**Background**

We assemble small electronic housings and optical modules on contract, and we build our own production stations. Glue is laid by hand today, so dots and beads vary from one operator to the next. We need an enclosed glue dispensing workstation for our assembly halls. Our own technicians will build and maintain about 30 a year.

**Goals**

- Lay dots and beads anywhere on a tray of 600 x 400 mm. Tray and parts together stand up to 80 mm high.
- Parts lie loose in the tray and must not shift while the station works. It finds where each one lies, and places glue within 0.1 mm.
- Travel between points at 400 mm/s or faster.
- Carry 10 kg of dispensing equipment at the working head, so that heavier valves can follow later.
- The operator stands, and changes the tray about once a minute without having to open or shut anything. A hand that reaches in must find the head stopped, with distances to ISO 13855.
- Syringes are changed without tools. After a needle change the station finds the new tip by itself.

**Constraints**

- At most 2.1 m wide, 1.45 m deep and 2.3 m high, with everything that stands out, doors and drawers shut.
- At most 400 kg. Two people move it over a level floor, after which it stands firm.
- Trays are loaded at 700 to 950 mm above the floor.
- Supply: 220 V single phase, at most 2 kW; compressed air at 0.5 MPa through a G1/4 connection.
- The operator's screen is our standard monitor, with a VESA 100 mount.
- Adhesives are solvent-free, in 30 cc syringes.
- Indoor use, 15 to 35 °C.
- Build cost below €18,000 each, with any tooling written off over three years.

## Design

**What the tray, the hand and the stop ask for**

The needle has to cover 600 x 400 mm and clear 80 mm. The hardest load is a safety stop from full speed with 10 kg of tooling. I plan for 500 mm/s and braking at 10 m/s², which takes 50 ms. Estimated moving masses are 15 kg on Z with full tooling, 25 kg on X and 57 kg on Y.

**1. The tray stands still and a bridge moves over it**

A moving table would give a simpler, fixed bridge, but loose parts and wet beads would ride through every start and stop. So the fixture plate is fixed and all three axes are above it. Strokes are 750 x 500 x 100 mm. The plate is 690 x 500 mm, and the extra X stroke takes the needle 50 mm past its right edge, to a sensor that measures the tip.

**2. The camera rides with the needle**

A fixed camera in the roof would spread some 2,600 pixels over 600 mm, or 0.23 mm each, too coarse for 0.1 mm. On the head, the camera sits 49.5 mm behind the needle on the same X line. Screw growth then nearly cancels: 10 K over 49.5 mm is 0.006 mm, against 0.09 mm over the whole X stroke. That lets me use the motors' own encoders and save linear scales. The price is 50 mm of depth: camera and needle share 690 x 450 mm of the plate.

**3. An open front, with the head kept back**

A sliding door would add two movements to every tray. I use a light curtain with 14 mm resolution. Curtain 12 ms, safety controller 8, drive 5 and braking 50 make 75 ms; at 2,000 mm/s that asks for 150 mm. The Y stroke ends with the head's foremost face 160 mm behind the beams. The two start buttons are 663 mm apart, so both hands are outside at the start. Curtain and rear doors give a braked stop that keeps position; the emergency stop also cuts the drives' power and vents the syringe.

The curtain's field alone would leave 76 mm open above the sill and 44 mm under a straight header, room for a flat hand. A folded guard on the deck's front edge shuts the lower gap, and the header reaches down between the curtain's bars to shut the upper one. Trays are lifted over the guard's edge at 881 mm, still below 950. Over each bar a hole of 30 x 30 mm remains; ISO 13857 asks for 120 mm behind it, and the head stays 160 mm away.

**4. One linear module, three lengths**

Bought modules would save assembly time, but our technicians can do that work, and the cost aim favours it. All three axes share one extruded 6063-T6 channel, 130 mm wide, and the same carriage, motor plate, bearing block and end block. Milling that channel from 130 x 58 mm bar would turn 78% of it into chips; at 77 m a year an extrusion die is the better spend. The cross blocks are 98.94 mm wide between milled shoulders 99 mm apart, which line up their bores.

| Axis | Screw | Thrust needed | Rated / peak |
|---|---|---|---|
| X | 16 mm, lead 20 | 25 kg x 10 = 250 N | 359 / 1,077 N |
| Y | 16 mm, lead 20 | 57 kg x 10 = 570 N, in a stop | 359 / 1,077 N |
| Z | 16 mm, lead 10 | 15 kg x (9.8 + 10) = 297 N | 362 / 1,086 N |

Rated thrust is 2π x torque x 0.9 / lead, with 1.27 N m on X and Y and 0.64 N m on Z. The X screw spans about 950 mm; with a 13 mm root its limit, at 80% of the whirling speed, is 1.5 x 10⁸ x 13 / 950² = 2,160 rpm. Lead 20 needs 1,500 rpm at 500 mm/s. Lead 10 would need 2,400 rpm even at the brief's 400 mm/s. Only Z can fall, so only Z has a brake.

**5. One driven side keeps the bridge square**

A second Y motor on the right would cost another drive and screw. Instead the right end runs on an idler rail. In a stop with the saddle fully right, the bridge is twisted by 250 N x 0.98 m + 320 N x 0.53 m, about 415 N m. The idler's two blocks stand 192 mm apart, twice the pitch in a module. Even unaided they would see 2.2 kN each, and the driven carriage's four blocks share it. At module pitch that force would double.

The beam is an extruded box, 50 x 147 mm, on a flange. With 25 kg in the middle of 1,052 mm, the box alone bends by 245 x 1,052³ / (48 x 70,000 x 6.57 x 10⁶) = 0.013 mm. Both dowels under it are in the driven foot and set X square to Y. The idler beam has 7.5 mm holes for M5 screws, and is lined up by running the bridge along.

**6. A bolted cabinet with an aluminium deck**

A welded steel frame would need a jig, and machined pads for the deck. Sawn 30 mm-pitch profile needs neither, and its slots hold panels, windows and doors. Posts are 60 x 60 mm. The deck is 12 mm 6061-T6 plate, about 47 kg; in steel it would add 90 kg and use up the whole mass margin. Four 160 kg castors move the station, and four levelling feet then carry it.

**7. Wiring apart from glue and hands**

A backplate walls the drives and switchgear off from the front cupboard, where the PC stands; two screwed hatches open them from behind. Front leads lie on the keyboard drawer's housing, run back under the deck bearers and join a loom below the deck. Ten leads and hoses enter the Y energy chain, and seven continue through the X chain. A lined column left of the opening holds the isolator, selectors and air controls.

**How the pieces are made, at 30 stations a year**

- Frame and doors: 6063-T6 profile, sawn, drilled or tapped where needed, anodised. Every screw must be reachable along or across the profile.
- Module bases, bridge beam and idler beam: extruded, with only the working faces milled.
- Carriages, cross blocks, bridge feet, adapter and head plates: milled 6061-T6. A piece that sits on two dowels has one reamed hole and one slot, so hole distance need not be exact.
- Deck, fixture plate and support plates: cut from 6061-T6 tooling plate; fixture and support plates are skimmed on top.
- Panels, front guard, boxes, trays and brackets: laser-cut sheet, folded where needed.
- Windows and header: 5 mm laser-cut acrylic.
- End caps and lead comb: sintered PA12, which needs no mould.
- Bought: motors, drives, screws, guides, bearings, chains, valve, camera, PC, safety parts and controls.

**Order of assembly**

1. Bottom rails, posts and corner plates, with castors and feet.
2. Floor with PC, then the wired backplate.
3. Base panels, side rails, bearers and sills.
4. Keyboard drawer, deck, fixture plate and gantry supports.
5. Y module, idler, bridge, X module, adapter and Z module.
6. Energy chains, then head plate and tools.
7. Control column, curtain, front guard, windows, top rails, lamps and roof.
8. Doors, button boxes and monitor, then the remaining wiring, and the rear hatches last.

For service, a short cover over each motor lifts off by itself, and a hatch in the column opens the backs of the controls.

**Check against the brief**

| Target | Verdict |
|---|---|
| Tray 600 x 400 mm | Met in area: needle and camera share 690 x 450 mm; missed low beside a tall wall, as below |
| 80 mm height | Met: the raised tip is 103 mm above the plate |
| Loose parts undisturbed | The tray is not driven; shake of the frame in a stop to be tested |
| Glue within 0.1 mm | To be tested, also with a loaded tray on the deck |
| 400 mm/s | Met by drive sizing: 500 mm/s on X and Y, and 400 mm/s on Z, at 2,400 of its motor's 3,000 rpm. Z's buffers meet 15 x 0.4² / 2 = 1.2 J, against 57 x 0.5² / 2 = 7.1 J on the same buffers in Y; the stop on them is to be tested |
| 10 kg at the head | Thrust met; hold of the idler blocks to be worked out, as below, and tested |
| Loading without a door | Met: 1,050 x 630 mm stand open between the curtain's bars |
| ISO 13855 | Through the beams, not shown yet: 160 mm against a calculated 150 with this valve leaves only 5 ms. Stopping time to be measured and the field's edges to be tested; above 80 ms the Y stroke must end further back. Missed at the rear doors, as below |
| Syringe without tools | Met: two thumb screws hold the 30 cc syringe |
| Solvent-free adhesives | Relied on: there is no fume extraction |
| 15 to 35 °C | To be tested; two fans cool the drives |
| Finding a new tip | Sensor within reach; function to be tested |
| Size | Met: 1,870 x 1,293 x 2,030 mm |
| 400 kg | Met by estimate: 312 kg |
| Moved by two people | To be tested. Once on its feet, a stop tips it with 570 N x 1.2 m = 680 N m, against 3,060 N x 0.45 m = 1,380 N m with the bridge at one end; the feet's grip on the floor to be tested |
| Loading height | Met: plate at 827 mm, behind an edge at 881 mm |
| 2 kW | Met by ratings: motors 1,000 W, PC 120 W, 24 V supply 240 W; these 1,360 W leave 640 W for losses |
| Air and monitor | Met: G1/4 and VESA 100; valve and dispense controller are rated for 0.7 MPa, against 0.5 |
| €18,000 | Not costed; to be added up before release, with the extrusion dies spread over 90 stations; served by the shared module, the single Y drive, the motor encoders and the profile frame |

Weak spots:

- The front guard and the header's lower edge run close along the outermost beams, and could mirror them past a finger. The curtain has to see a 14 mm test rod all along both edges.
- Two M4 screws at 4 N m clamp an idler block with about 10 kN. At a friction of 0.2 that holds 2 kN, so with full tooling it relies on the driven carriage's share. That share has to be worked out before release; if it is too small, the right bridge foot needs shoulders on both sides of its blocks, as the twist pushes one block left and the other right.
- The lowest tip position is 3 mm above the plate, and the Z buffers begin only 3 mm further down. A fault at full speed can bend the needle: braking from 400 mm/s takes 8 mm. A lower speed limit near the plate is still to be worked out.
- With the tip fully down, the ring light is 27 mm above the plate, so glue cannot be laid low beside a tall wall. The buyer has to say how low and how close it must lie; to clear a wall of 80 mm, the whole tool plate, with light, camera and valve, must sit at least 80 - 27 = 53 mm higher over the tip. That takes a longer nose on the valve and a new focus; raised alone, the light would run into the tool plate.
- The X chain's 50 mm radius is only 7.7 times the Z motor cable's diameter, so the cables in both chains are bought chain-rated, for bends down to 7.5 times their diameter.
- The rear doors are interlocked but not locked. With the bridge fully back, the X chain's tray is 24 mm from them, while controller, drive and braking alone, 63 ms at 1,600 mm/s, ask for 100 mm. They need guard locking: a stroke 76 mm shorter would leave needle and camera 374 mm of shared depth, too little for the tray.
- The rear doors need about 0.7 m behind the station to swing.

Open points, not yet in the model that follows:

- Rear door locks: they hold up its release, as hands are at risk. To be worked out are a lock that stays shut without current, the place of its bolt on each door, and a release that waits until the drives stand still.
- Height of the light: waits for the buyer's answer, and holds it up too, as the brief wants glue anywhere on the tray.

design.py (build123d, millimetres) builds the pieces and their assembly, and ends with product, the parts list, where each made piece names the folder of its shop programs. Part 1 of 5:

FILE: design.py
"""Enclosed glue dispensing workstation: a three-axis ball-screw gantry in an aluminium-profile cabinet."""

import contextlib
import functools
import math
from collections import defaultdict, namedtuple

from build123d import *


UP, DOWN, LEFT, RIGHT, FRONT, BACK = (0, 0, 1), (0, 0, -1), (-1, 0, 0), (1, 0, 0), (0, -1, 0), (0, 1, 0)
SIDES = (-1, 1)
CUT = Mode.SUBTRACT

# Metric threads: pitch, clearance hole and counterbore
PITCH = {3: 0.5, 4: 0.7, 5: 0.8, 6: 1, 8: 1.25, 10: 1.5, 12: 1.75, 16: 2}
CLEAR = {3: 3.4, 4: 4.5, 5: 5.5, 6: 6.6, 8: 9, 10: 11}
SINK = {3: 6.5, 4: 8, 5: 10, 6: 11, 8: 15}
CLINCH_HOLE = {3: 4.2, 4: 5.4}  # for self-clinching nuts
CONE = 2.24  # ISO 10642 head over the thread's diameter
LEAD_IN, DOWEL_PRESS, DOWEL_DEPTH = 0.4, 0.02, 8
DOWEL_PLAY, DOWEL_FLOAT, DOWEL_SLOT_DEPTH = 0.04, 1, 10  # a dowel's slot: its room across, its room each way along, and its depth

# Profile system: 30 series with an 8 mm slot and an M8 core
CELL, SLOT, CORE, SLOT_DEPTH, CORNER_R = 30, 8.2, 6.8, 9, 25
ROW = CELL / 2
CORE_THREAD, DEEP_SINK = 24, CELL + SLOT_DEPTH  # an end screw's head bears on the core next to the joint
PANEL_BITE, GASKET_BITE = 8.3, 8.8
GLASS_BITE, GASKET_LIP = 6.5, 1.5  # acrylic stands less deep in its slots, and has room to grow with heat and damp

# Cabinet
WIDTH = 1480
DEPTH = 1100
POST = 2 * CELL
OUT_X, OUT_Y = WIDTH / 2, DEPTH / 2
IN_X, IN_Y = OUT_X - POST, OUT_Y - POST
FRAME_Z, SILL_TOP, EAVES = 105, 805, 1685
FLOOR_Z, SILL_Z, ROOF_Z = FRAME_Z + CELL, SILL_TOP - POST, EAVES + CELL
SILL_MID = SILL_Z + CELL
MULLION_X = -445
BEARER_Y = (-240, 0, 240)
LAMP_X, LAMP_Y, LAMP_LENGTH = 228, -70, 870
RAIL_CLIP_X, LAMP_CLIP_Z = 410, (1550, 1250, 1000)  # on the lamps' leads
DUCT_X, DUCT_Y, DUCT_BAR, DUCT_Z = 94, -430, 1020, 1637
HEADER_Z = 1555
SHEET, HEAVY_SHEET, STOUT_SHEET, BRACKET_T, GLASS = 1.5, 2, 2.5, 4, 5
SQUEEZE = 0.2  # of gaskets and grommets
PLATE_X, PLATE_Y = OUT_X - CELL - 2, OUT_Y - CELL - 2  # half sizes of deck and floor
DECK_T = 12
DECK_Z = SILL_TOP + DECK_T
CORNER_T, CASTER_AT = 8, 95
CORNER_POST_SCREWS = [(-ROW, -ROW), (ROW, ROW)]
CORNER_RAIL_SCREWS = (55, 150)

# Doors
GAP = 2
DOOR_W = IN_X - 2 * GAP
Door = namedtuple("Door", "bottom top handle")
LEFT_DOOR, RIGHT_DOOR = Door(FLOOR_Z + 3, 680, 440), Door(FLOOR_Z + 3, SILL_Z - 3, 440)
REAR_DOOR = Door(SILL_TOP + 3, EAVES - 3, (SILL_TOP + EAVES) / 2)  # rear handles
HINGE_IN, HINGE_T, HINGE_H, HANDLE_PITCH = 84, 6, 50, 120
HINGE_SCREW = ROW + GAP / 2
CATCH_X = 68

# Keyboard drawer
DRAWER_X, DRAWER_Z, DRAWER_TRAVEL, TRAY_LIP = -341, 683, 200, 18
HANGER_SPAN, HANGER_LENGTH, HANGER_PITCH = 677, 290, 265
HANGER_Y = {-1: -341, 1: -373}
SLIDE_T, SLIDE_LENGTH, SLIDE_Z = 12.7, 300, 713
TRAY_W, TRAY_Y = HANGER_SPAN - 2 * (STOUT_SHEET + SLIDE_T), -OUT_Y + 2 + SLIDE_LENGTH / 2
SLIDE_SCREWS, TRAY_SCREWS = (-39, 121), (-110, 60)  # from the slide's middle
HOUSING_W, HOUSING_Y, HOUSING_EARTH_AT = HANGER_SPAN - 2 * STOUT_SHEET - 2, (-520, -222), (290, -38)  # the drawer's roof and rear wall
HOUSING_SCREWS = [(s * 280, y) for s in SIDES for y in (-IN_Y - ROW, BEARER_Y[0])]

# Control column: places on the panel as x, z
COLUMN_X, COLUMN_W = (-IN_X + MULLION_X - ROW) / 2, MULLION_X - ROW + IN_X
CHAMBER_Z, CHAMBER_H = (SILL_TOP + EAVES) / 2, EAVES - SILL_TOP
CONTROLLER_AT, CONTROLLER_SCREWS = (-595, 1555), 94
ISOLATOR_AT, REGULATOR_AT, KEY_AT, DIMMER_AT, MONITOR_LEAD_AT = (-508, 1030), (-503, 1500), (-588, 1030), (-652, 874), (-652, 1166)
SELECTORS_AT = [(x, z) for z in (952, 874) for x in (-588, -503)]
ROCKERS_AT, USB_AT = [(-503, 1592), (-652, 952)], [(-652, 1056), (-652, 1008)]
BARREL, BARREL_HOLE, NOTCH_W, NOTCH_R = 22, 22.5, 3.2, 13  # IEC 60947-5-1 controls, with the notch that keeps them from turning
ISOLATOR_SCREWS = [(a * 24, b * 24) for a in SIDES for b in SIDES]
GROMMET_HOLE, PLUG_HOLE, BUSH_HOLE = 12, 25, 30  # an HDMI plug passes the middle one
LINER_Y, LINER_POST_Z, LINER_DECK_X = -440, (900, 1250, 1600), (-660, -480)
HATCH_AT, HATCH_SIZE, HATCH_LAP = (-564, 1265), (180, 770), 18  # the opening in the liner
HATCH_SCREWS = [(s * (HATCH_SIZE[0] + HATCH_LAP) / 2, z) for s in SIDES for z in (-365, 0, 365)]
BOX_X, BOX_W, BOX_D, BOX_H, BOX_TOP, BOX_BUTTONS, BOX_EARS = (-293, 436), 118, 70, 44, 806, 33, 69
SILL_GROMMET_X = (-391, 538)
CURTAIN_Z, CURTAIN_LENGTH, CURTAIN_W = 869, 654, 28
FIELD_Z = CURTAIN_Z + 12, CURTAIN_Z + CURTAIN_LENGTH - 12  # between the bars' caps
MONITOR_AT, MONITOR_SIZE, MONITOR_OUT, ARM_SCREW_Z, VESA = (-861, 1326), (497, 285), 130, (1155, 1240), 100
TOWER_AT, TOWER_ANGLE_T, TOWER_SCREW = (-644, -490), 6, 24

# Gantry supports
Y_AXIS_X, IDLER_X = -457, 595
SUPPORT_Y, SUPPORT_LENGTH, STRIP_T, LEG_H, SUPPORT_T = 50, 820, 10, 66, 12
SUPPORT_Z = DECK_Z + STRIP_T + LEG_H + SUPPORT_T
LEG_CELL, LEG_Y = 40, (-390, -130, 130, 390)
LEG_SCREWS = [(s * LEG_CELL / 2, y) for y in LEG_Y for s in SIDES]
STRIP_SCREWS = [(s * 40, y) for y in (-260, 260) for s in SIDES]
IDLER_LENGTH, IDLER_W, IDLER_H, IDLER_FLANGE, IDLER_FOOT_W = SUPPORT_LENGTH, 60, 58, 6, 96
IDLER_SCREWS = [(s * 39, y) for y in (-340, 0, 350) for s in SIDES]
IDLER_HOLE, WASHER_T = 7.5, 1.2  # M5 screws leave the idler beam 1.25 each way, to be lined up by the bridge
IDLER_END_SCREWS = [(s * 24, z) for z in (7, 51) for s in SIDES]

# Linear modules: x along the screw from the motor end, y across
MODULE_W, BED, WALL, WALL_H, BED_W, SHOULDER = 130, 10, 3.5, 58, 99, 2
SCREW_Z, COVER_Z, COVER_T, CAP_T, TABLE_Z = 41, 72, 3, 12, 82
RAIL_Y, RAIL_W, RAIL_H, RAIL_PITCH, GUIDE_H, GUIDE_W, GUIDE_L, GUIDE_X, GUIDE_SCREW = 42, 15, 12.5, 60, 24, 34, 40, 48, 13
CARRIAGE_L, CARRIAGE_TOP, BOSS_Z, BOSS_RELIEF = 130, 68, 21, 0.5
TABLE_SCREWS = [(x, s * 58) for x in (-34, 0, 34) for s in SIDES]
TABLE_DOWELS = [(17, 58), (-17, -58)]
NUT_D, NUT_PCD, NUT_FLANGE, NUT_BODY = 28, 38, 10, 38  # DIN 69051 form B
NUT_SCREWS = [(NUT_PCD / 2 * math.cos(math.radians(a)), NUT_PCD / 2 * math.sin(math.radians(a))) for a in (0, 45, 135, 180, 225, 315)]
MOTOR_PILOT, MOTOR_PCD, MOTOR_PLATE_T = 50, 70, 10  # 60 mm servo flange
MOTOR_SCREWS = [(a * MOTOR_PCD / 2 / math.sqrt(2), b * MOTOR_PCD / 2 / math.sqrt(2)) for a in SIDES for b in SIDES]
COUPLING_X, BEARING_X, BEARING_BLOCK_T, END_BLOCK_T, RETAINER_T, LOCK_NUT_L = 13, 53, 21, 21, 4, 9  # from the motor's face
RING_W, RING_PROUD = 8, 0.4  # the fixed bearings stand out of their seat, so that the retainer clamps them
THRUST_X = BEARING_X - RING_PROUD
BUFFER_D, BUFFER_L, BUFFER_POCKET = 12, 25, 12  # a pair at each end; it takes the bridge's 8 J in 8 mm, and metal meets only after 10
BUFFERS_AT = [(s * 30, 51) for s in SIDES]
GROOVE_Y, GROOVE_Z, GROOVE_W, GROOVE_MOUTH = 9, 6.5, 5.6, 4.6  # the sensors' 5 mm harness is pressed into the bed
BASE_DOWEL_DEPTH = 6
FLAG_L, SENSOR_HEAD, LIMIT_TRIP = 36, 12, 1  # a limit sensor trips this far beyond the stroke
COVER_ROWS, COVER_SEAM = (4.5, 16.5), 0.5  # the motor's cover and the long cover meet on the bearing block
RETAINER_SCREWS = [(a * 17, b * 17) for a in SIDES for b in SIDES]
FOOT_Y, FOOT_H, COVER_SCREW_Y, BASE_SCREW_Y, FLAG_SCREW_X = 44.5, 12, 22, 19, 12
BEARING_FEET = (5.5, 15.5)
CAP_SCREWS = [(s * 57, 6) for s in SIDES]


class Module(namedtuple("Module", "motor stroke overrun lead length pose fixings")):
    """motor: x of the motor's face; overrun: from each end of the stroke to the buffers, in which the drive brakes;
    pose: the carriage's distance from its home end; fixings: x of the base's screws."""

    home = property(lambda m: m.motor + BEARING_X + BEARING_BLOCK_T + BUFFER_L - BUFFER_POCKET + m.overrun + CARRIAGE_L / 2)
    carriage = property(lambda m: m.home + m.pose)
    end = property(lambda m: m.home + m.stroke + CARRIAGE_L / 2 + m.overrun + BUFFER_L)
    rail = property(lambda m: m.stroke + 2 * m.overrun + 150)
    rail_x = property(lambda m: m.home + m.stroke / 2)
    limits = property(lambda m: [x - SENSOR_HEAD for x in about(m.stroke + FLAG_L + 2 * LIMIT_TRIP, m.rail_x)])
    sensors = property(lambda m: (m.limits[0], m.limits[0] + 25, m.limits[1]))
    seam = property(lambda m: m.motor + BEARING_X + BEARING_BLOCK_T / 2)
    base_screws = property(lambda m: [(x, s * BASE_SCREW_Y) for x in m.fixings for s in SIDES])
    dowels = property(lambda m: [(m.fixings[0] + 20, -BASE_SCREW_Y), (m.fixings[-1] - 20, -BASE_SCREW_Y)])
    cover_screws = property(lambda m: [(x, s * COVER_SCREW_Y) for x in (m.motor + BEARING_X + COVER_ROWS[1], m.end + END_BLOCK_T / 2) for s in SIDES])
    motor_cover_screws = property(lambda m: [(m.motor + MOTOR_PLATE_T / 2, 0), *((m.motor + BEARING_X + COVER_ROWS[0], s * COVER_SCREW_Y) for s in SIDES)])
    block_screws = property(lambda m: [(x, s * FOOT_Y) for x in (m.motor + MOTOR_PLATE_T / 2, *(face + x for face in (m.motor + BEARING_X, m.end) for x in BEARING_FEET)) for s in SIDES])


Y_MODULE = Module(98, 500, 10, 20, 881, 425, (210, 430, 660, 790))  # its stroke ends with the head 160 behind the light curtain
X_MODULE = Module(98, 750, 10, 20, 1131, 0, (210, 490, 770, 1050))
Z_MODULE = Module(117, 100, 3, 10, 557, 37, (260, 375, 525))

# Bridge
Y_START, X_START, Z_START = -388, -488, 1585
BRIDGE_Y, SADDLE_X, HEAD_Z = Y_START + Y_MODULE.carriage, X_START + X_MODULE.carriage, Z_START - Z_MODULE.carriage
BRIDGE_FOOT_T, BRIDGE_FOOT_Y = 18, (-65, 87)
IDLER_AHEAD = 96  # the idler's front block runs this far ahead of the carriage's, so that the wide pair keeps the bridge square in a stop
BEAM_Z = SUPPORT_Z + TABLE_Z + BRIDGE_FOOT_T
BEAM_X, BEAM_FACE, BEAM_D, BEAM_FLANGE, BEAM_H, BEAM_WALL = (-500, 640), 302, 50, 14, 147, 10
BEAM_SCREWS = [(s * 26, y) for y in (-39, 73) for s in SIDES]  # x from the middle of each foot, y from the carriage's
BEAM_DOWELS = [(0, -50), (0, 73)]  # both in the driven foot, where they hold X square to Y; the idler's end has none
X_AXIS_Z = BEAM_Z + BEAM_H - MODULE_W / 2
ADAPTER_T, ADAPTER_X, ADAPTER_Y = 12, (-65, 75), (-71, 253)
Z_FACE = BEAM_FACE - TABLE_Z - ADAPTER_T

# Head: x to the right, y up and z forward from the middle of the Z carriage's face
HEAD_T, TOOL_T, TOOL_D = 20, 15, 26
CLAMP_H, CLAMP_SCREW, CLAMP_OUT, CLAMP_CAP, CLAMP_SPLIT = 14, 19, 20, 17, 1  # a clamp closes from 26 to 24
TOOL_SCREWS, TOOL_DOWELS = ([(x, y) for x in xs for y in (-156, -206)] for xs in ((-56, -12), (-34,)))
VALVE_AT, SYRINGE_AT, CAMERA_Y, NEEDLE_DROP = (-109, -293), (-62, -225), -256, 90  # the tip stands 24 below the ring light
LEAD_X, LEAD_PITCH, LEAD_Z, COMB_AT = -70, 5.5, 5, (-58, -17)  # four leads pass the head plate's left edge
CAMERA_SCREWS = [(x, y) for x in (-10, 10) for y in (8, 32)]

# Energy chains: height and width outside, radius on the centre line
CHAIN_H, CHAIN_WALL, CHAIN_TAB, CHAIN_SCREW, CHAIN_PLAY, CHAIN_LINK, CHAIN_GAP = 22, 3, 20, 14, 0.5, 25, 12
X_CHAIN_W, X_CHAIN_R, X_CHAIN_TOP, X_CHAIN_FIXED = 66, 50, 1182, 85
X_CHAIN_Y = BEAM_FACE + BEAM_D + CHAIN_PLAY + X_CHAIN_W / 2
Y_CHAIN_W, Y_CHAIN_R, Y_CHAIN_X, Y_CHAIN_FIXED = 101, 82, -612, 220
X_TRAY_X, X_TRAY_SCREWS, X_TRAY_DROP = (-400, 600), (-360, 100, 560), 17
X_TRAY_Z = X_CHAIN_TOP - 2 * X_CHAIN_R - CHAIN_H
Y_TRAY_Y, Y_TRAY_SCREWS = (-190, Y_CHAIN_FIXED + CHAIN_TAB + 2), (-170, 20)
Y_BRACKET_SCREWS = [(-74, y) for y in (-14, 34)]  # on the left foot
X_BRACKET_SCREWS = [(s * 30, 122) for s in SIDES]  # on the adapter
SOLENOID_AT, JUNCTION_AT, SADDLE_UNIT_PITCH = (0, 152), (0, 200), 60  # on the adapter's back

# On the deck
FIXTURE_AT, FIXTURE_SIZE, FIXTURE_T, GRID = (10, -104), (690, 500), 10, 50
FIXTURE_SCREWS = [(a * 325, b * 225) for a in SIDES for b in SIDES]
FIXTURE_DOWELS = [(s * 325, 0) for s in SIDES]
STAND_AT, STAND_H, STAND_SCREW = (470, -150), 66, 11
SWITCH_X, SWITCH_Y, SWITCH_FEET, SWITCH_Z = 88, 470, 56, 31
MAGNET_FOOT_Z = REAR_DOOR.bottom + CELL - 9  # on the door's bottom rail
SWITCH_SCREWS = [(s * 49, z) for s in SIDES for z in (17, 62)]
DECK_SCREWS = [(s * 300, t * (IN_Y + ROW)) for s in SIDES for t in SIDES] + [(s * 385, 0) for s in SIDES]
DECK_SIDE_SCREWS = [(s * (IN_X + ROW), y) for s in SIDES for y in (-330, 330)]
COLUMN_WAY, CHAIN_WAY = ((-570, -467), 190, 34), ((Y_CHAIN_X, 288), 90, 36)  # cable openings: middle, length, width
LEAD_HOLES = {"left curtain": (-412, -480), "right curtain": (666, -476), "needle sensor": (526, -330), "left lamp": (-660, 470), "right lamp": (660, 470),
              "left switch": (-210, 460), "right switch": (210, 460)}
Y_MOTOR_WAY = (-543, -392)

# Base: the backplate walls the electrics off from the cupboard, and faces two hatches in the rear panel.
# Places on both have x to the right as seen from behind, and y up from the middle
BACKPLATE_Y, BACKPLATE_W, BACKPLATE_FIX = BEARER_Y[2] + ROW + HEAVY_SHEET, 1450, (-600, -200, 200, 600)
BACKPLATE_H, BACKPLATE_LAP, BACKPLATE_FOOT = SILL_Z - FLOOR_Z - HEAVY_SHEET, 27, 18
BACKPLATE_Z = SILL_Z - BACKPLATE_H / 2
DRIVES_AT, DRIVE_PITCH = [(x, 110) for x in (240, 320, 400)], 170
FILTER_AT, FILTER_PITCH = (520, 110), 110
BOARD_AT, BOARD_SIZE, BOARD_LIFT = (-400, 110), (190, 110), 10
BOARD_SCREWS = [(x, y) for x in (-90, 0, 90) for y in (-50, 50)]
DIN_AT, DIN_LENGTH, DIN_SCREWS = (230, -130), 560, (-268, -20, 268)
EARTH_AT, EARTH_BAR_PITCH = (-440, -260), 116
EARTH_WAYS = [-EARTH_AT[0] + 8 * (k - 5.5) for k in range(12)]  # in the cabinet's x
DOOR_EARTH_WAY = 640
DOOR_EARTH_WAYS = [(s * DOOR_EARTH_WAY, EARTH_AT[1]) for s in SIDES]
REAR_HATCH_X, REAR_HATCH_SIZE = 290, (520, 480)
REAR_HATCH_SCREWS = [(a * (REAR_HATCH_SIZE[0] + HATCH_LAP) / 2, b * (REAR_HATCH_SIZE[1] + HATCH_LAP) / 2) for a in (-1, 0, 1) for b in (-1, 0, 1) if a or b]
MAINS_AT, AIR_SET_AT, AIR_SET_PITCH = (-620, -170), (622, 120), 56  # on the rear panel
PC_AT, PC_SCREWS = (-140, -40), [(a * 150, b * 120) for a in SIDES for b in SIDES]
FAN_AT, FAN_PITCH = (375, 60), 105  # on the right side panel, and mirrored on the left; 120 mm fan
PLUG_AT = (400, 640)  # the mains plug lies on the floor
FLOOR_EARTH_AT, DECK_EARTH_AT, BEARER_EARTH_X = (570, 400), (EARTH_WAYS[-1], 425), 520
SIDE_EARTH_AT, REAR_EARTH_AT, COLUMN_EARTH_AT, LINER_EARTH_AT = (462, 60), (-640, 60), (25, -120), (40, 45)  # each on its own panel
DOOR_EARTH_X, DOOR_EARTH_Z = 270, 630
DOOR_CLIP_X, DOOR_CLIP_Z, POST_CLIP_Y, POST_CLIP_Z, FLOOR_CLIP_Y = IN_X - GAP - 12, 520, -IN_Y - 12, 240, (-330, 120)

# The front leads lie on the drawer's roof, run back in a trunk under the bearers, pass the backplate, and join the loom under the deck
LOOM_W, LOOM_H, LOOM_Y, FRONT_LOOM_Y = 160, 54, 373, -405
DECK_HANGERS = [(-505, LOOM_Y), (-200, LOOM_Y), (28, LOOM_Y), (265, LOOM_Y), (380, FRONT_LOOM_Y)]
TRUNK_X, TRUNK_Z, TRUNK_WAY = 130, 705, (170, 50)
FLOOR_SCREWS = [(s * (IN_X + ROW), y) for s in SIDES for y in (-240, 240)]
FLOOR_END_SCREWS = [(s * 400, t * (IN_Y + ROW)) for s in SIDES for t in SIDES]
ROOF_SCREWS = [(s * LAMP_X, y) for s in SIDES for y in (-470, 0, 470)]
HANGER_SCREWS = [(-16, s * 15) for s in SIDES]
DUCT_SCREWS = (-400, 400)

PROFILE, PLATE, STEEL, GALVANISED = "aluminium 6063-T6", "aluminium 6061-T6", "steel DC01", "galvanised steel DX51D"
TOOLING_PLATE = PLATE
SILVER, IVORY, TINT, BLACK, GREY = "#e4e6e8 anodised aluminium", "#e9e9e2 paint", "#6e585c clear", "black plastic", "#b4b8bc plastic"


# ---------------------------------------------------------------- features

PIECES, HOLES = {}, []


def piece(name, **entry):
    """Lists a piece in the product, and keeps the holes drilled in it with its solid."""

    def listed(make):
        @functools.cache
        @functools.wraps(make)
        def built():
            HOLES.clear()
            part = make()
            part.holes = list(HOLES)
            threads = [dict(male=h["kind"] == "male", d=h["d"], pitch=h["pitch"], **{"from": tuple(h["at"]), "to": tuple(h["at"] - h["way"] * h["depth"])}) for h in HOLES if "pitch" in h]
            if threads and "bought" in entry:
                entry["threads"] = threads
            return part

        built.name, PIECES[name] = name, entry
        return built

    return listed


def made(name, material, finish, **more):
    return piece(name, folder=name.lower().replace(" ", "_"), material=material, finish=finish, **more)


def bought(name, what, finish, grams, **more):
    return piece(name, bought=what, finish=finish, grams=grams, **more)


def on(origin, z_dir=UP, x_dir=None):
    """The place at origin whose z points along z_dir."""
    return Location(Plane(origin, x_dir or (RIGHT if abs(Vector(z_dir).X) < 0.9 else BACK), z_dir))


def about(size, middle=0):
    return middle - size / 2, middle + size / 2


def at_z(points, z):
    return [(x, y, z) for x, y in points]


def at_x(points, x, lift=0):
    return [(x, y, z + lift) for y, z in points]


def block(xs, ys, zs, mode=Mode.ADD, r=0, along=Axis.Z):
    """A box between limits, with its edges along one axis rounded to r."""
    sizes = [abs(b - a) for a, b in (xs, ys, zs)]
    with BuildPart(mode=Mode.PRIVATE) as box:
        with Locations(tuple(sum(limits) / 2 for limits in (xs, ys, zs))):
            Box(*sizes)
        if r:
            fillet(box.edges().filter_by(along), r)
    add(box.part, mode=mode)


def rods(points, way, d, length, mode=Mode.ADD):
    """Cylinders that run from the points along way."""
    with Locations(*[on(p, way) for p in points]):
        Cylinder(d / 2, length, align=(Align.CENTER, Align.CENTER, Align.MIN), mode=mode)


def turned(outline, points=((0, 0, 0),), way=UP, mode=Mode.ADD):
    """Bodies of revolution through the (radius, height) corners, standing on the points."""
    with BuildSketch(Plane.XZ) as half:
        Polygon(*outline, align=None)
    body = revolve(half.sketch, Axis.Z, mode=Mode.PRIVATE)
    with Locations(*[on(p, way) for p in points]):
        add(body, mode=mode)


def prism(plane, corners, limits, mode=Mode.ADD, radii=None):
    """An outline on the plane, drawn out between two limits. radii: {corner's index: radius}."""
    with BuildSketch(plane.offset(limits[0])) as outline:
        Polygon(*corners, align=None)
        for k, r in (radii or {}).items():
            fillet(outline.vertices().sort_by_distance((*corners[k], 0))[0], r)
    extrude(outline.sketch, limits[1] - limits[0], dir=plane.z_dir, mode=mode)


def folded(plane, line, t, limits):
    """Sheet of thickness t folded along its middle line, with an inside radius of t."""
    with BuildSketch(plane.offset(limits[0])) as section:
        with BuildLine():
            FilletPolyline(*line, radius=1.5 * t)
        trace(line_width=t)
    extrude(section.sketch, limits[1] - limits[0], dir=plane.z_dir)


def noted(kind, points, way, **sizes):
    HOLES.extend(dict(kind=kind, at=Vector(p), way=Vector(way), **sizes) for p in points)


def drill_point(d):
    return d / 2 / math.tan(math.radians(59))


def drilled(points, way, d, depth):
    """Holes right through a depth of material. The points lie on a face that looks along way."""
    rods(points, -Vector(way), d, depth, CUT)
    noted("drilled", points, way, d=d, depth=depth)


def clearance(points, way, m, depth, sink=0):
    """Clearance holes for screws of size m, counterbored by sink."""
    drilled(points, way, CLEAR[m], depth)
    if sink:
        pockets(points, way, SINK[m], sink)


def pockets(points, way, d, depth):
    rods(points, -Vector(way), d, depth, CUT)
    noted("counterbore", points, way, d=d, depth=depth)


def control_holes(points, t):
    """Holes for 22 mm controls in a sheet whose face looks up, each with its notch toward +y."""
    drilled(points, UP, BARREL_HOLE, t)
    for x, y, z in points:
        block(about(NOTCH_W, x), (y, y + NOTCH_R), (z - t, z), CUT)


def countersunk(points, way, m, depth):
    r, top = CLEAR[m] / 2, CONE * m / 2
    turned([(0, 0), (top, 0), (r, r - top), (r, -depth), (0, -depth)], points, way, CUT)
    noted("countersunk", points, way, d=CLEAR[m], depth=depth, head=2 * top)


def tapped(points, way, m, depth, blind=False, pitch=None):
    """Threads, plain at the major diameter. A blind one is drilled three pitches deeper."""
    pitch = pitch or PITCH[m]
    core, floor = round(m - pitch + 0.01, 1), depth + 3 * pitch
    if blind:
        turned([(0, 0), (m / 2, 0), (m / 2, -depth), (core / 2, -depth), (core / 2, -floor), (0, -floor - drill_point(core))], points, way, CUT)
    else:
        rods(points, -Vector(way), m, depth, CUT)
    noted("tapped", points, way, d=m, depth=depth, pitch=pitch, core=core, floor=floor if blind else None)


def clinch_holes(points, way, m, t):
    drilled(points, way, CLINCH_HOLE[m], t)


def tapped_cores(points, way, m=8):
    rods(points, -Vector(way), m, CORE_THREAD, CUT)
    noted("core", points, way, d=m, depth=CORE_THREAD, pitch=PITCH[m], core=round(m - PITCH[m] + 0.01, 1))


def reamed(points, way, d, depth, blind=False):
    """Dowel holes with a lead-in: H7 if they go through, and undersize if they are blind and keep the dowel."""
    core, d = d - 0.15, d - DOWEL_PRESS * blind
    r = d / 2
    foot = [(r, -depth - 1), (0, -depth - 1 - drill_point(core))] if blind else [(r, -depth), (0, -depth)]
    turned([(0, 0), (r + LEAD_IN, 0), (r, -LEAD_IN), *foot], points, way, CUT)
    noted("reamed", points, way, d=d, depth=depth, core=core, floor=depth + 1 if blind else None)


def hole_and_slot(points, way, d, depth):
    """For a pair of dowels: a reamed hole, and a slot that points at it and takes up the scatter of their distance. The slot's pilot hole goes through."""
    hole, far = map(Vector, points)
    along, width, pilot = (far - hole).normalized(), d + DOWEL_PLAY, d - 1
    reamed([hole], way, d, depth)
    rods([far], -Vector(way), pilot, depth, CUT)
    for more, deep, taper in ((0, DOWEL_SLOT_DEPTH, 0), (LEAD_IN, LEAD_IN, 45)):
        with BuildSketch(Plane(far, along, -Vector(way))) as slot:
            SlotCenterToCenter(2 * DOWEL_FLOAT, width + 2 * more)
        extrude(slot.sketch, deep, taper=taper, mode=CUT)
    noted("slot", [far], way, d=width, depth=depth, core=pilot, along=along)


def bored(point, way, d, depth, through=False):
    """An H7 seat with a lead-in."""
    turned([(0, 0), (d / 2 + LEAD_IN, 0), (d / 2, -LEAD_IN), (d / 2, -depth), (0, -depth)], [point], way, CUT)
    noted("bored", [point], way, d=d, depth=depth, through=through)


def stud(point, way, d, length, pitch=None):
    """A male thread that runs from the point along way."""
    rods([point], way, d, length)
    noted("male", [point], -Vector(way), d=d, depth=length, pitch=pitch or PITCH[d])


def hexagon(point, way, across, length, mode=Mode.ADD):
    with BuildSketch(Plane(on(point, way))) as flats:
        RegularPolygon(across / 2, 6, major_radius=False)
    extrude(flats.sketch, length, mode=mode)


# ---------------------------------------------------------------- frame profiles

def mirrored(half):
    return [*half, *((-x, y) for x, y in reversed(half))]


T_SLOT = mirrored([(4, 6), (8.2, 10.2), (8.2, 12.8), (SLOT / 2, 12.8), (SLOT / 2, ROW)])
SHUT_SLOT = mirrored([(4, 6), (8.2, 10.2), (8.2, 12.8)])
INNER_VOID = mirrored([(4, 6), (8.4, 10.4), (12.8, 10.4), (12.8, ROW)])
ROUND_VOID = [(-4, 6), (4, 6), (4, 8), (-1, 10.9), (-8.2, 12.6), (-8.2, 10.2)]
RIB_VOID = [(9.4, 4.5), (12.8, 4.5), (12.8, 12.8), (10.2, 12.8), (10.2, 8.6), (7.5, 5.9), (7.5, 4.5)]


@functools.cache
def profile_section(nx, ny, rounded=False, door=False, cell=CELL, core=CORE):
    """nx by ny cells with a slot in each outer face. rounded: the +x +y corner is a plain round. door: one slot, toward +y, and a screw rib toward +x."""
    k = cell / CELL
    cells = [(cell * (i - (nx - 1) / 2), cell * (j - (ny - 1) / 2)) for i in range(nx) for j in range(ny)]
    with BuildSketch() as section:
        Rectangle(nx * cell, ny * cell)
        if rounded:
            fillet(section.vertices().sort_by_distance((cell * nx, cell * ny, 0))[0], CORNER_R)
        fillet([v for v in section.vertices() if abs(v.X * v.Y) > nx * ny * cell ** 2 / 4 - 1], 1.5)
        for x, y in cells:
            with Locations((x, y)):
                Circle(core / 2, mode=CUT)
            for turn, (dx, dy) in enumerate(((0, 1), (-1, 0), (0, -1), (1, 0))):
                if (x + dx * cell, y + dy * cell) in cells:
                    voids = [INNER_VOID]
                elif rounded and (x, y) == cells[-1] and dx + dy > 0:
                    voids = [[(a * (dy - dx), b) for a, b in ROUND_VOID]]
                elif door and dx > 0:
                    voids = [[(s * b, a) for a, b in RIB_VOID] for s in SIDES]
                else:
                    voids = [SHUT_SLOT if door and dy <= 0 else T_SLOT]
                with Locations(Location((x, y, 0), (0, 0, 90 * turn))):
                    for void in voids:
                        Polygon(*[(k * a, k * b) for a, b in void], align=None, mode=CUT)
        corners = [(a, b) for a in SIDES for b in SIDES if not (rounded and a + b == 2 or door and a > 0)]
        with Locations(*[(a * (nx * cell / 2 - 3.4 * k), b * (ny * cell / 2 - 3.4 * k)) for a, b in corners]):
            Circle(1.6 * k, mode=CUT)
        if nx == ny == 2:
            Circle(10, mode=CUT)
    return section.sketch


def member(length, section, cores=()):
    """A length of profile along x, about its middle, with these cores tapped at both ends."""
    extrude(Plane.YZ * section, length / 2, dir=RIGHT, both=True)
    for s in SIDES if cores else ():
        tapped_cores(at_x(cores, s * length / 2), (s, 0, 0))


def post_holes(mirror):
    """Sill screws one way, the side rail's screw the other way. The round corner lies toward +x +y."""
    turn = lambda x, y, z=0: (y, x, z) if mirror else (x, y, z)
    return ([turn(CELL, s * ROW, SILL_MID - ROW - FRAME_Z) for s in SIDES], turn(1, 0)), ([turn(-ROW, CELL, SILL_MID + ROW - FRAME_Z)], turn(0, 1))


def post(mirror):
    with BuildPart() as p:
        extrude(profile_section(2, 2, rounded=True), EAVES - FRAME_Z, dir=UP)
        for points, way in post_holes(mirror):
            clearance(points, way, 8, POST, DEEP_SINK)
        pockets([(x, y, z + CELL) for x, y, z in points], way, SINK[8], 11)  # the upper of the two plugged holes
        tapped_cores(at_z(CORNER_POST_SCREWS, 0), DOWN)
        tapped_cores([(s * ROW, -s * ROW, EAVES - FRAME_Z) for s in SIDES], UP)
    return p.part


@made("Post A", PROFILE, SILVER)
def make_post_a():
    return post(False)


@made("Post B", PROFILE, SILVER)
def make_post_b():
    return post(True)


@made("Front sill", PROFILE, SILVER)
def make_front_sill():
    with BuildPart() as p:
        member(2 * IN_X, profile_section(2, 2), [(s * ROW, -ROW) for s in SIDES])
        clearance([(MULLION_X, -ROW, -CELL)], DOWN, 8, POST, DEEP_SINK)
        drilled([(x, -CELL, 0) for x in SILL_GROMMET_X], FRONT, GROMMET_HOLE, POST)
    return p.part


@made("Rear sill", PROFILE, SILVER)
def make_rear_sill():
    with BuildPart() as p:
        member(2 * IN_X, profile_section(2, 2), [(s * ROW, -ROW) for s in SIDES])
    return p.part


@made("Side rail", PROFILE, SILVER)
def make_side_rail():
    with BuildPart() as p:
        member(2 * IN_Y, profile_section(2, 2), [(ROW, ROW)])
        clearance([(x, -CELL, s * ROW) for x in BEARER_Y for s in SIDES], FRONT, 8, POST, DEEP_SINK)
    return p.part


@made("Deck bearer", PROFILE, SILVER)
def make_deck_bearer():
    with BuildPart() as p:
        member(2 * IN_X, profile_section(1, 2), [(0, s * ROW) for s in SIDES])
    return p.part


@made("Long bottom rail", PROFILE, SILVER)
def make_long_bottom_rail():
    with BuildPart() as p:
        member(2 * IN_X, profile_section(2, 1))
    return p.part


@made("Short bottom rail", PROFILE, SILVER)
def make_short_bottom_rail():
    with BuildPart() as p:
        member(2 * IN_Y, profile_section(2, 1))
    return p.part


def top_rail(half, more=()):
    """Its round edge lies outward, toward +y. It is screwed down into the posts."""
    with BuildPart() as p:
        member(2 * (half + CELL), profile_section(1, 1, rounded=True))
        clearance([(x, 0, ROW) for x in (-half - ROW, half + ROW, *more)], UP, 8, CELL, SLOT_DEPTH)
    return p.part


@made("Front top rail", PROFILE, SILVER)
def make_front_top_rail():
    return top_rail(IN_X, [-MULLION_X])


@made("Rear top rail", PROFILE, SILVER)
def make_rear_top_rail():
    return top_rail(IN_X)


@made("Side top rail", PROFILE, SILVER)
def make_side_top_rail():
    return top_rail(IN_Y)


@made("Mullion", PROFILE, SILVER)
def make_mullion():
    with BuildPart() as p:
        member(CHAMBER_H, profile_section(1, 1), [(0, 0)])
    return p.part


@made("Lamp rail", PROFILE, SILVER)
def make_lamp_rail():
    with BuildPart() as p:
        member(2 * (IN_Y + CELL), profile_section(1, 1))
    return p.part


@made("Duct bar", PROFILE, SILVER)
def make_duct_bar():
    with BuildPart() as p:
        member(DUCT_BAR, profile_section(1, 1), [(0, 0)])
    return p.part


CORNER_RAIL_POINTS = [p for d in CORNER_RAIL_SCREWS for p in ((d, ROW), (ROW, d))]


@made("Corner plate", "mild steel S235", IVORY)
def make_corner_plate():  # ties a post to its bottom rails and carries the foot and the caster
    with BuildPart() as p:
        prism(Plane.XY, [(-CELL, -CELL), (170, -CELL), (170, 90), (90, 170), (-CELL, 170)], (0, CORNER_T), radii={0: CORNER_R, 1: 5, 2: 10, 3: 10, 4: 5})
        countersunk(at_z(CORNER_POST_SCREWS, 0), DOWN, 8, CORNER_T)
        countersunk(at_z(CORNER_RAIL_POINTS, 0), DOWN, 6, CORNER_T)
        tapped([(0, 0, 0)], DOWN, 16, CORNER_T)
        tapped([(CASTER_AT, CASTER_AT, 0)], DOWN, 12, CORNER_T)
    return p.part


# ---------------------------------------------------------------- doors

def door_section():
    return profile_section(1, 1, door=True)


def stile_length(door):
    return door.top - door.bottom - 2 * CELL


def hinge_heights(door):
    return door.bottom + HINGE_IN, door.top - HINGE_IN


@made("Door rail", PROFILE, SILVER)
def make_door_rail():
    with BuildPart() as p:
        member(DOOR_W, door_section())
        clearance([(s * (DOOR_W / 2 - ROW), 0, -ROW) for s in SIDES], DOWN, 8, CELL, SLOT_DEPTH)
    return p.part


def stile(door, heights):
    middle = (door.bottom + door.top) / 2
    with BuildPart() as p:
        member(stile_length(door), door_section(), [(0, 0)])
        tapped([(middle - z, ROW, 0) for z in heights], BACK, 5, 10, blind=True)
    return p.part


def hinge_stile(door):
    return stile(door, [z + s * ROW for z in hinge_heights(door) for s in SIDES])


def handle_stile(door):
    return stile(door, about(HANDLE_PITCH, door.handle))


@made("Left hinge stile", PROFILE, SILVER)
def make_left_hinge_stile():
    return hinge_stile(LEFT_DOOR)


@made("Left handle stile", PROFILE, SILVER)
def make_left_handle_stile():
    return handle_stile(LEFT_DOOR)


@made("Right hinge stile", PROFILE, SILVER)
def make_right_hinge_stile():
    return hinge_stile(RIGHT_DOOR)


@made("Right handle stile", PROFILE, SILVER)
def make_right_handle_stile():
    return handle_stile(RIGHT_DOOR)


@made("Rear hinge stile", PROFILE, SILVER)
def make_rear_hinge_stile():
    return hinge_stile(REAR_DOOR)


@made("Rear handle stile", PROFILE, SILVER)
def make_rear_handle_stile():
    return handle_stile(REAR_DOOR)


# ---------------------------------------------------------------- panels in slots, each with its gasket

Opening = namedtuple("Opening", "w h t")
door_opening = lambda door, t: Opening(DOOR_W - 2 * CELL, stile_length(door), t)
LEFT_INFILL, RIGHT_INFILL, REAR_INFILL = door_opening(LEFT_DOOR, SHEET), door_opening(RIGHT_DOOR, SHEET), door_opening(REAR_DOOR, GLASS)
BASE_SIDE, BASE_REAR = Opening(2 * IN_Y, SILL_Z - FLOOR_Z, SHEET), Opening(2 * IN_X, SILL_Z - FLOOR_Z, SHEET)
SIDE_WINDOW, COLUMN = Opening(2 * IN_Y, CHAMBER_H, GLASS), Opening(COLUMN_W, CHAMBER_H, SHEET)
HEADER = Opening(IN_X - MULLION_X - ROW, EAVES - HEADER_Z, GLASS)
FAN_SCREWS = [(FAN_AT[0] + a * FAN_PITCH / 2, FAN_AT[1] + b * FAN_PITCH / 2) for a in SIDES for b in SIDES]


def infill(opening):
    """The outer face lies at z = 0."""
    w, h, t = opening
    bite = GLASS_BITE if t == GLASS else PANEL_BITE
    block(about(w + 2 * bite), about(h + 2 * bite), (-t, 0), r=2)


def plain_panel(opening):
    with BuildPart() as p:
        infill(opening)
    return p.part


def gasket(opening, open_below=False):
    """The strip that is squeezed into the slot behind a panel, at its free thickness."""
    w, h, t = opening
    zs = -t - (SLOT - t) / (1 - SQUEEZE), -t
    with BuildPart() as p:
        block(about(w + 2 * GASKET_BITE), (-h / 2 - (0 if open_below else GASKET_BITE), h / 2 + GASKET_BITE), zs)
        if t == GLASS:  # a soft lip springs out behind the pane's edge; it centres the pane, and folds as the pane grows
            for bite, mode in ((GASKET_BITE, Mode.ADD), (GLASS_BITE, CUT)):
                block(about(w + 2 * bite), (-h / 2 - (0 if open_below else bite), h / 2 + bite), (-t, GASKET_LIP - t), mode)
        block(about(w - 2), (-h / 2 + (0 if open_below else 1), h / 2 - 1), zs, CUT)
    return p.part


def gasket_strip(name, opening):
    lip = " with an edge lip" if opening.t == GLASS else ""
    return bought(name, f"slot gasket strip{lip} for {opening.t} mm panels in an 8 mm slot", "#c9cbcc rubber", round(0.05 * (opening.w + opening.h)), material="rubber EPDM")


@made("Left door panel", STEEL, IVORY)
def make_left_door_panel():
    return plain_panel(LEFT_INFILL)


@made("Right door panel", STEEL, IVORY)
def make_right_door_panel():
    return plain_panel(RIGHT_INFILL)


@made("Rear window", "acrylic", TINT)
def make_rear_window():
    return plain_panel(REAR_INFILL)


@made("Side window", "acrylic", TINT)
def make_side_window():
    return plain_panel(SIDE_WINDOW)


@made("Header", "acrylic", TINT)
def make_header():  # between the curtain's bars it reaches down to their field
    side, inner = HEADER.w / 2 + GLASS_BITE, HEADER.w / 2 - CURTAIN_W - 3.5
    low, top = -HEADER.h / 2, HEADER.h / 2 + GLASS_BITE
    with BuildPart() as p:
        prism(Plane.XY, mirrored([(inner, low - HEADER_Z + FIELD_Z[1]), (inner, low), (side, low), (side, top)]), (-GLASS, 0), radii=dict.fromkeys(range(8), 2))
    return p.part


@made("Side panel", STEEL, IVORY)
def make_side_panel():  # with the opening of a filter fan
    with BuildPart() as p:
        infill(BASE_SIDE)
        drilled([(*FAN_AT, 0)], UP, 114, SHEET)
        clearance(at_z(FAN_SCREWS, 0), UP, 4, SHEET)
    return p.part


REAR_HATCH_POINTS = [(s * REAR_HATCH_X + x, y) for s in SIDES for x, y in REAR_HATCH_SCREWS]
AIR_SET_POINTS = [(x, AIR_SET_AT[1]) for x in about(AIR_SET_PITCH, AIR_SET_AT[0])]


@made("Rear panel", STEEL, IVORY)
def make_rear_panel():  # with two service openings, the mains gland's hole and one behind the air set
    with BuildPart() as p:
        infill(BASE_REAR)
        for s in SIDES:
            block(about(REAR_HATCH_SIZE[0], s * REAR_HATCH_X), about(REAR_HATCH_SIZE[1]), (-SHEET, 0), CUT, r=12)
        clinch_holes(at_z(REAR_HATCH_POINTS + AIR_SET_POINTS, 0), UP, 4, SHEET)
        drilled(at_z([MAINS_AT, AIR_SET_AT], 0), UP, BARREL_HOLE, SHEET)
    return p.part


def hatch_plate(size, screws):
    """It is bare, and its screws earth it to the panel."""
    with BuildPart() as p:
        block(*(about(side + 2 * HATCH_LAP) for side in size), (0, SHEET), r=6)
        clearance(at_z(screws, SHEET), UP, 4, SHEET)
    return p.part


@made("Rear hatch", "aluminium 5052-H32", "aluminium")
def make_rear_hatch():  # the only way to the 220 V gear, and it takes a tool
    return hatch_plate(REAR_HATCH_SIZE, REAR_HATCH_SCREWS)


def on_panel(*points):
    return [(x - COLUMN_X, z - CHAMBER_Z, 0) for x, z in points]


CONTROLLER_POINTS = [(a * CONTROLLER_SCREWS / 2, b * CONTROLLER_SCREWS / 2) for a in SIDES for b in SIDES]
ROCKER_CUT, USB_CUT, CONTROLLER_CUT = (19.2, 12.9), (20, 9), (84, 84)


@made("Control panel", STEEL, IVORY)
def make_control_panel():
    with BuildPart() as p:
        infill(COLUMN)
        control_holes(on_panel(KEY_AT, DIMMER_AT, *SELECTORS_AT), SHEET)
        drilled(on_panel(ISOLATOR_AT, REGULATOR_AT), UP, BARREL_HOLE, SHEET)
        clearance(on_panel(*shifted(ISOLATOR_SCREWS, ISOLATOR_AT)), UP, 3, SHEET)
        drilled(on_panel(MONITOR_LEAD_AT), UP, PLUG_HOLE, SHEET)
        clearance(on_panel(*[(CONTROLLER_AT[0] + x, CONTROLLER_AT[1] + z) for x, z in CONTROLLER_POINTS]), UP, 3, SHEET)
        with BuildSketch():
            for points, size in ((ROCKERS_AT, ROCKER_CUT), (USB_AT, USB_CUT), ([CONTROLLER_AT], CONTROLLER_CUT)):
                with Locations(*on_panel(*points)):
                    RectangleRounded(*size, 0.3)
        extrude(amount=-SHEET, mode=CUT)
    return p.part


@gasket_strip("Left door gasket", LEFT_INFILL)
def make_left_door_gasket():
    return gasket(LEFT_INFILL)


@gasket_strip("Right door gasket", RIGHT_INFILL)
def make_right_door_gasket():
    return gasket(RIGHT_INFILL)


@gasket_strip("Rear window gasket", REAR_INFILL)
def make_rear_window_gasket():
    return gasket(REAR_INFILL)


@gasket_strip("Side window gasket", SIDE_WINDOW)
def make_side_window_gasket():
    return gasket(SIDE_WINDOW)


@gasket_strip("Header gasket", HEADER)
def make_header_gasket():
    return gasket(HEADER, open_below=True)


@gasket_strip("Side panel gasket", BASE_SIDE)
def make_side_panel_gasket():
    return gasket(BASE_SIDE)


@gasket_strip("Rear panel gasket", BASE_REAR)
def make_rear_panel_gasket():
    return gasket(BASE_REAR)


@gasket_strip("Control panel gasket", COLUMN)
def make_control_panel_gasket():
    return gasket(COLUMN)


# ---------------------------------------------------------------- deck and sheet metal

def notched_plate(t):
    """A plate that fills the frame and clears the four posts."""
    x, y = IN_X - 3, IN_Y - 3
    quarter = [(PLATE_X, y), (x, y), (x, PLATE_Y)]
    corners = [*quarter, *((-a, b) for a, b in quarter[::-1]), *((-a, -b) for a, b in quarter), *((a, -b) for a, b in quarter[::-1])]
    prism(Plane.XY, corners, (0, t), radii={k: 6.5 if k % 3 == 1 else 3 for k in range(12)})


def shifted(points, by):
    return [(x + by[0], y + by[1]) for x, y in points]


CATCH_POINTS = [(s * CATCH_X, -IN_Y - ROW) for s in SIDES]
BACKPLATE_POINTS = [(x, BACKPLATE_Y + BACKPLATE_FOOT) for x in BACKPLATE_FIX]
SWITCH_POINTS = [(s * SWITCH_X + t * SWITCH_FEET, SWITCH_Y + 18) for s in SIDES for t in SIDES]
LINER_POINTS = [(x, LINER_Y + 15) for x in LINER_DECK_X]
GUARD_X = IN_X - HEADER.w / 2
GUARD_POINTS = [(x, 18 - PLATE_Y) for x in (-380, -130, 130, 380, 640)]
Y_TRAY_POINTS = [(Y_CHAIN_X, y) for y in Y_TRAY_SCREWS]
Y_CHAIN_POINTS = [(Y_CHAIN_X + s * CHAIN_SCREW, Y_CHAIN_FIXED + CHAIN_TAB / 2) for s in SIDES]
STAND_POINTS = [(s * STAND_SCREW, 0) for s in SIDES]


@made("Deck", TOOLING_PLATE, SILVER)
def make_deck():
    with BuildPart() as p:
        notched_plate(DECK_T)
        for (x, y), length, width in (COLUMN_WAY, CHAIN_WAY):
            block(about(length, x), about(width, y), (0, DECK_T), CUT, r=12)
        top = lambda points: at_z(points, DECK_T)
        countersunk(top(DECK_SCREWS + DECK_SIDE_SCREWS), UP, 6, DECK_T)
        tapped(top([q for x in (Y_AXIS_X, IDLER_X) for q in shifted(STRIP_SCREWS, (x, SUPPORT_Y))]), UP, 8, DECK_T)
        tapped(top(shifted(FIXTURE_SCREWS, FIXTURE_AT)), UP, 6, DECK_T)
        tapped(top(SWITCH_POINTS + LINER_POINTS + GUARD_POINTS + DECK_HANGERS), UP, 5, DECK_T)
        tapped(top([*Y_CHAIN_POINTS, DECK_EARTH_AT]), UP, 4, DECK_T)
        tapped(top(Y_TRAY_POINTS), UP, 3, DECK_T)
        reamed(top(shifted(FIXTURE_DOWELS, FIXTURE_AT)), UP, 6, DOWEL_DEPTH, blind=True)
        clearance(top(shifted(STAND_POINTS, STAND_AT)), UP, 6, DECK_T)
        drilled(top(LEAD_HOLES.values()), UP, GROMMET_HOLE, DECK_T)
        drilled(top([Y_MOTOR_WAY]), UP, BUSH_HOLE, DECK_T)
    return p.part


FLOOR_NUTS = [*BACKPLATE_POINTS, *shifted(PC_SCREWS, PC_AT), FLOOR_EARTH_AT]


@made("Floor", GALVANISED, "zinc steel")
def make_floor():
    with BuildPart() as p:
        notched_plate(HEAVY_SHEET)
        clearance(at_z(FLOOR_SCREWS + FLOOR_END_SCREWS + CATCH_POINTS, HEAVY_SHEET), UP, 5, HEAVY_SHEET)
        clinch_holes(at_z(FLOOR_NUTS, HEAVY_SHEET), UP, 4, HEAVY_SHEET)
    return p.part


HANGER_POINTS = [(DUCT_X + s * (DUCT_BAR / 2 + x), DUCT_Y + y) for s in SIDES for x, y in HANGER_SCREWS]


@made("Roof", "aluminium 5052-H32", IVORY)
def make_roof():
    with BuildPart() as p:
        block(about(WIDTH - 2 * CORNER_R - 2), about(DEPTH - 2 * CORNER_R - 2), (0, SHEET), r=3)
        clearance(at_z(ROOF_SCREWS, SHEET), UP, 5, SHEET)
        clearance(at_z(HANGER_POINTS, SHEET), UP, 4, SHEET)
        drilled([(*TOWER_AT, SHEET)], UP, BARREL_HOLE, SHEET)
    return p.part


@made("Tower angle", PROFILE, SILVER)
def make_tower_angle():  # carries the signal tower under the roof; the top rail's inner face lies at y = 0 and the roof at z = 0
    t, out = TOWER_ANGLE_T, TOWER_AT[1] + IN_Y + CELL
    with BuildPart() as p:
        member(68, tower_angle_section())
        drilled([(0, out, -t)], DOWN, BARREL_HOLE, t)
        clearance([(s * TOWER_SCREW, t, -ROW) for s in SIDES], BACK, 5, t)
    return p.part

def tower_angle_section():
    t = TOWER_ANGLE_T
    with BuildSketch() as section:
        Polygon((0, 0), (0, -CELL), (t, -CELL), (t, -t), (50, -t), (50, 0), align=None)
    return section.sketch


def pair(at, pitch, upright=True):
    return [(at[0], at[1] + s * pitch / 2) if upright else (at[0] + s * pitch / 2, at[1]) for s in SIDES]


DRIVE_POINTS = [q for at in DRIVES_AT for q in pair(at, DRIVE_PITCH)]
DIN_POINTS = [(DIN_AT[0] + x, DIN_AT[1]) for x in DIN_SCREWS]
EARTH_POINTS = pair(EARTH_AT, EARTH_BAR_PITCH, False)
BACKPLATE_NUTS = {4: DRIVE_POINTS + DIN_POINTS + pair(FILTER_AT, FILTER_PITCH) + EARTH_POINTS, 3: shifted(BOARD_SCREWS, BOARD_AT)}


LAP_POINTS = [(x, BACKPLATE_H / 2 + ROW) for x in BACKPLATE_FIX]
TRUNK_WAY_AT = (-TRUNK_X, TRUNK_Z - BACKPLATE_Z)


@made("Backplate", GALVANISED, "zinc steel")
def make_backplate():  # its face lies at z = 0; it stands on its flange, and its top laps the rear bearer with slots
    t, h = HEAVY_SHEET, BACKPLATE_H / 2
    with BuildPart() as p:
        folded(Plane.YZ, [(t / 2 - h, 30), (t / 2 - h, -t / 2), (h - GAP, -t / 2)], t, about(BACKPLATE_W))
        block(about(2 * (IN_X - 2 * GAP)), (0, h + BACKPLATE_LAP), (-t, 0), r=3)
        clearance([(x, t - h, BACKPLATE_FOOT) for x in BACKPLATE_FIX], BACK, 4, t)
        with BuildSketch():
            with Locations(*LAP_POINTS):
                SlotOverall(CLEAR[5] + 4, CLEAR[5], rotation=90)
            with Locations(TRUNK_WAY_AT):
                RectangleRounded(*TRUNK_WAY, 10)
        extrude(amount=-t, mode=CUT)
        for m, points in BACKPLATE_NUTS.items():
            clinch_holes(at_z(points, 0), UP, m, t)
        drilled(at_z(DOOR_EARTH_WAYS, 0), UP, GROMMET_HOLE, t)
    return p.part


HATCH_X, HATCH_Z = HATCH_AT[0] - COLUMN_X, HATCH_AT[1] - DECK_Z
HATCH_POINTS = [(HATCH_X + x, 0, HATCH_Z + z) for x, z in HATCH_SCREWS]


@made("Column liner", STEEL, IVORY)
def make_column_liner():  # shuts the wiring off from the chamber; its origin lies on the deck, in the middle of its rear face
    t = SHEET
    left, right, post_face = -IN_X - COLUMN_X + 2, MULLION_X + ROW - COLUMN_X - t / 2, -IN_Y - LINER_Y
    with BuildPart() as p:
        folded(Plane.XY, [(left - 30, post_face + t / 2), (left, post_face + t / 2), (left, -t / 2), (right, -t / 2), (right, post_face - CELL)], t, (2 * t, EAVES - DECK_Z))
        folded(Plane.YZ, [(-t / 2, 20), (-t / 2, t / 2), (26, t / 2)], t, (left + 4, right - 4))
        clearance([(-IN_X - ROW - COLUMN_X, post_face + t, z - DECK_Z) for z in LINER_POST_Z], BACK, 5, t)
        clearance(at_z(shifted(LINER_POINTS, (-COLUMN_X, -LINER_Y)), t), UP, 5, t)
        block(about(HATCH_SIZE[0], HATCH_X), (-t, 0), about(HATCH_SIZE[1], HATCH_Z), CUT, r=12, along=Axis.Y)
        clinch_holes(HATCH_POINTS, BACK, 4, t)
    return p.part


@made("Column hatch", GALVANISED, "zinc steel")
def make_column_hatch():  # opens the backs of the controls
    return hatch_plate(HATCH_SIZE, HATCH_SCREWS)


@made("Drawer housing", STEEL, "black paint")
def make_drawer_housing():  # shuts the keyboard bay off from the wiring, which lies on it; its top is at z = 0
    t, (front, rear) = SHEET, HOUSING_Y
    with BuildPart() as p:
        folded(Plane.YZ, [(front, -t / 2), (rear - t / 2, -t / 2), (rear - t / 2, DRAWER_Z - SILL_Z)], t, about(HOUSING_W))
        clearance(at_z(HOUSING_SCREWS, 0), UP, 5, t)
    return p.part


@made("Keyboard tray", STEEL, "#f2f2f0 paint")
def make_keyboard_tray():
    t = SHEET
    x, y = (TRAY_W - t) / 2, (SLIDE_LENGTH - t) / 2
    with BuildPart() as p:
        folded(Plane.XZ, [(-x, 56), (-x, t / 2), (x, t / 2), (x, 56)], t, about(SLIDE_LENGTH - 4 * t - 1))
        folded(Plane.YZ, [(-y, TRAY_LIP), (-y, t / 2), (y, t / 2), (y, TRAY_LIP)], t, about(TRAY_W - 4 * t - 1))
        for s in SIDES:
            clearance([(s * TRAY_W / 2, y, SLIDE_Z - DRAWER_Z) for y in TRAY_SCREWS], (s, 0, 0), 4, t)
    return p.part


DRAWER_HANGER_POINTS = pair((-15.5, 0), HANGER_PITCH)


@made("Drawer hanger", STEEL, "black paint")
def make_drawer_hanger():  # the left one, with the web's outer face at x = 0 and the top at z = 0
    t = STOUT_SHEET
    with BuildPart() as p:
        folded(Plane.XZ, [(-28, -t / 2), (t / 2, -t / 2), (t / 2, DRAWER_Z - SILL_Z)], t, about(HANGER_LENGTH))
        clearance(at_z(DRAWER_HANGER_POINTS, 0), UP, 5, t)
        clearance([(0, TRAY_Y + y - HANGER_Y[-1], SLIDE_Z - SILL_Z) for y in SLIDE_SCREWS], LEFT, 4, t)
    return p.part


BOX_EAR_Z, BOX_LEAD_AT = SILL_MID + ROW - BOX_TOP, (-24, SILL_MID - BOX_TOP)


def button_box(side):
    """Its top lies at z = 0 and its back at y = 0. The lead leaves through one side."""
    t = STOUT_SHEET
    x = (BOX_W - t) / 2
    with BuildPart() as p:
        folded(Plane.YZ, [(-BOX_D + t / 2, -BOX_H), (-BOX_D + t / 2, -t / 2), (-t / 2, -t / 2), (-t / 2, -BOX_H)], t, about(BOX_W - 4 * t - 1))
        folded(Plane.XZ, [(-x, -BOX_H), (-x, -t / 2), (x, -t / 2), (x, -BOX_H)], t, about(BOX_D - 4 * t - 1, BOX_D / 2))
        block(about(2 * BOX_EARS + 20), (-t, 0), (-BOX_H, -7), r=3, along=Axis.Y)
        control_holes([(s * BOX_BUTTONS, -BOX_D / 2, 0) for s in SIDES], t)
        clearance([(s * BOX_EARS, -t, BOX_EAR_Z) for s in SIDES], FRONT, 5, t)
        drilled(at_x([BOX_LEAD_AT], side * BOX_W / 2), (side, 0, 0), GROMMET_HOLE, t)
    return p.part


@made("Left button box", STEEL, "#f2f2f0 paint")
def make_left_button_box():
    return button_box(-1)


@made("Right button box", STEEL, "#f2f2f0 paint")
def make_right_button_box():
    return button_box(1)


CURTAIN_TAB, CURTAIN_TAB_SCREW = HEADER_Z - CURTAIN_Z - CURTAIN_LENGTH, 22
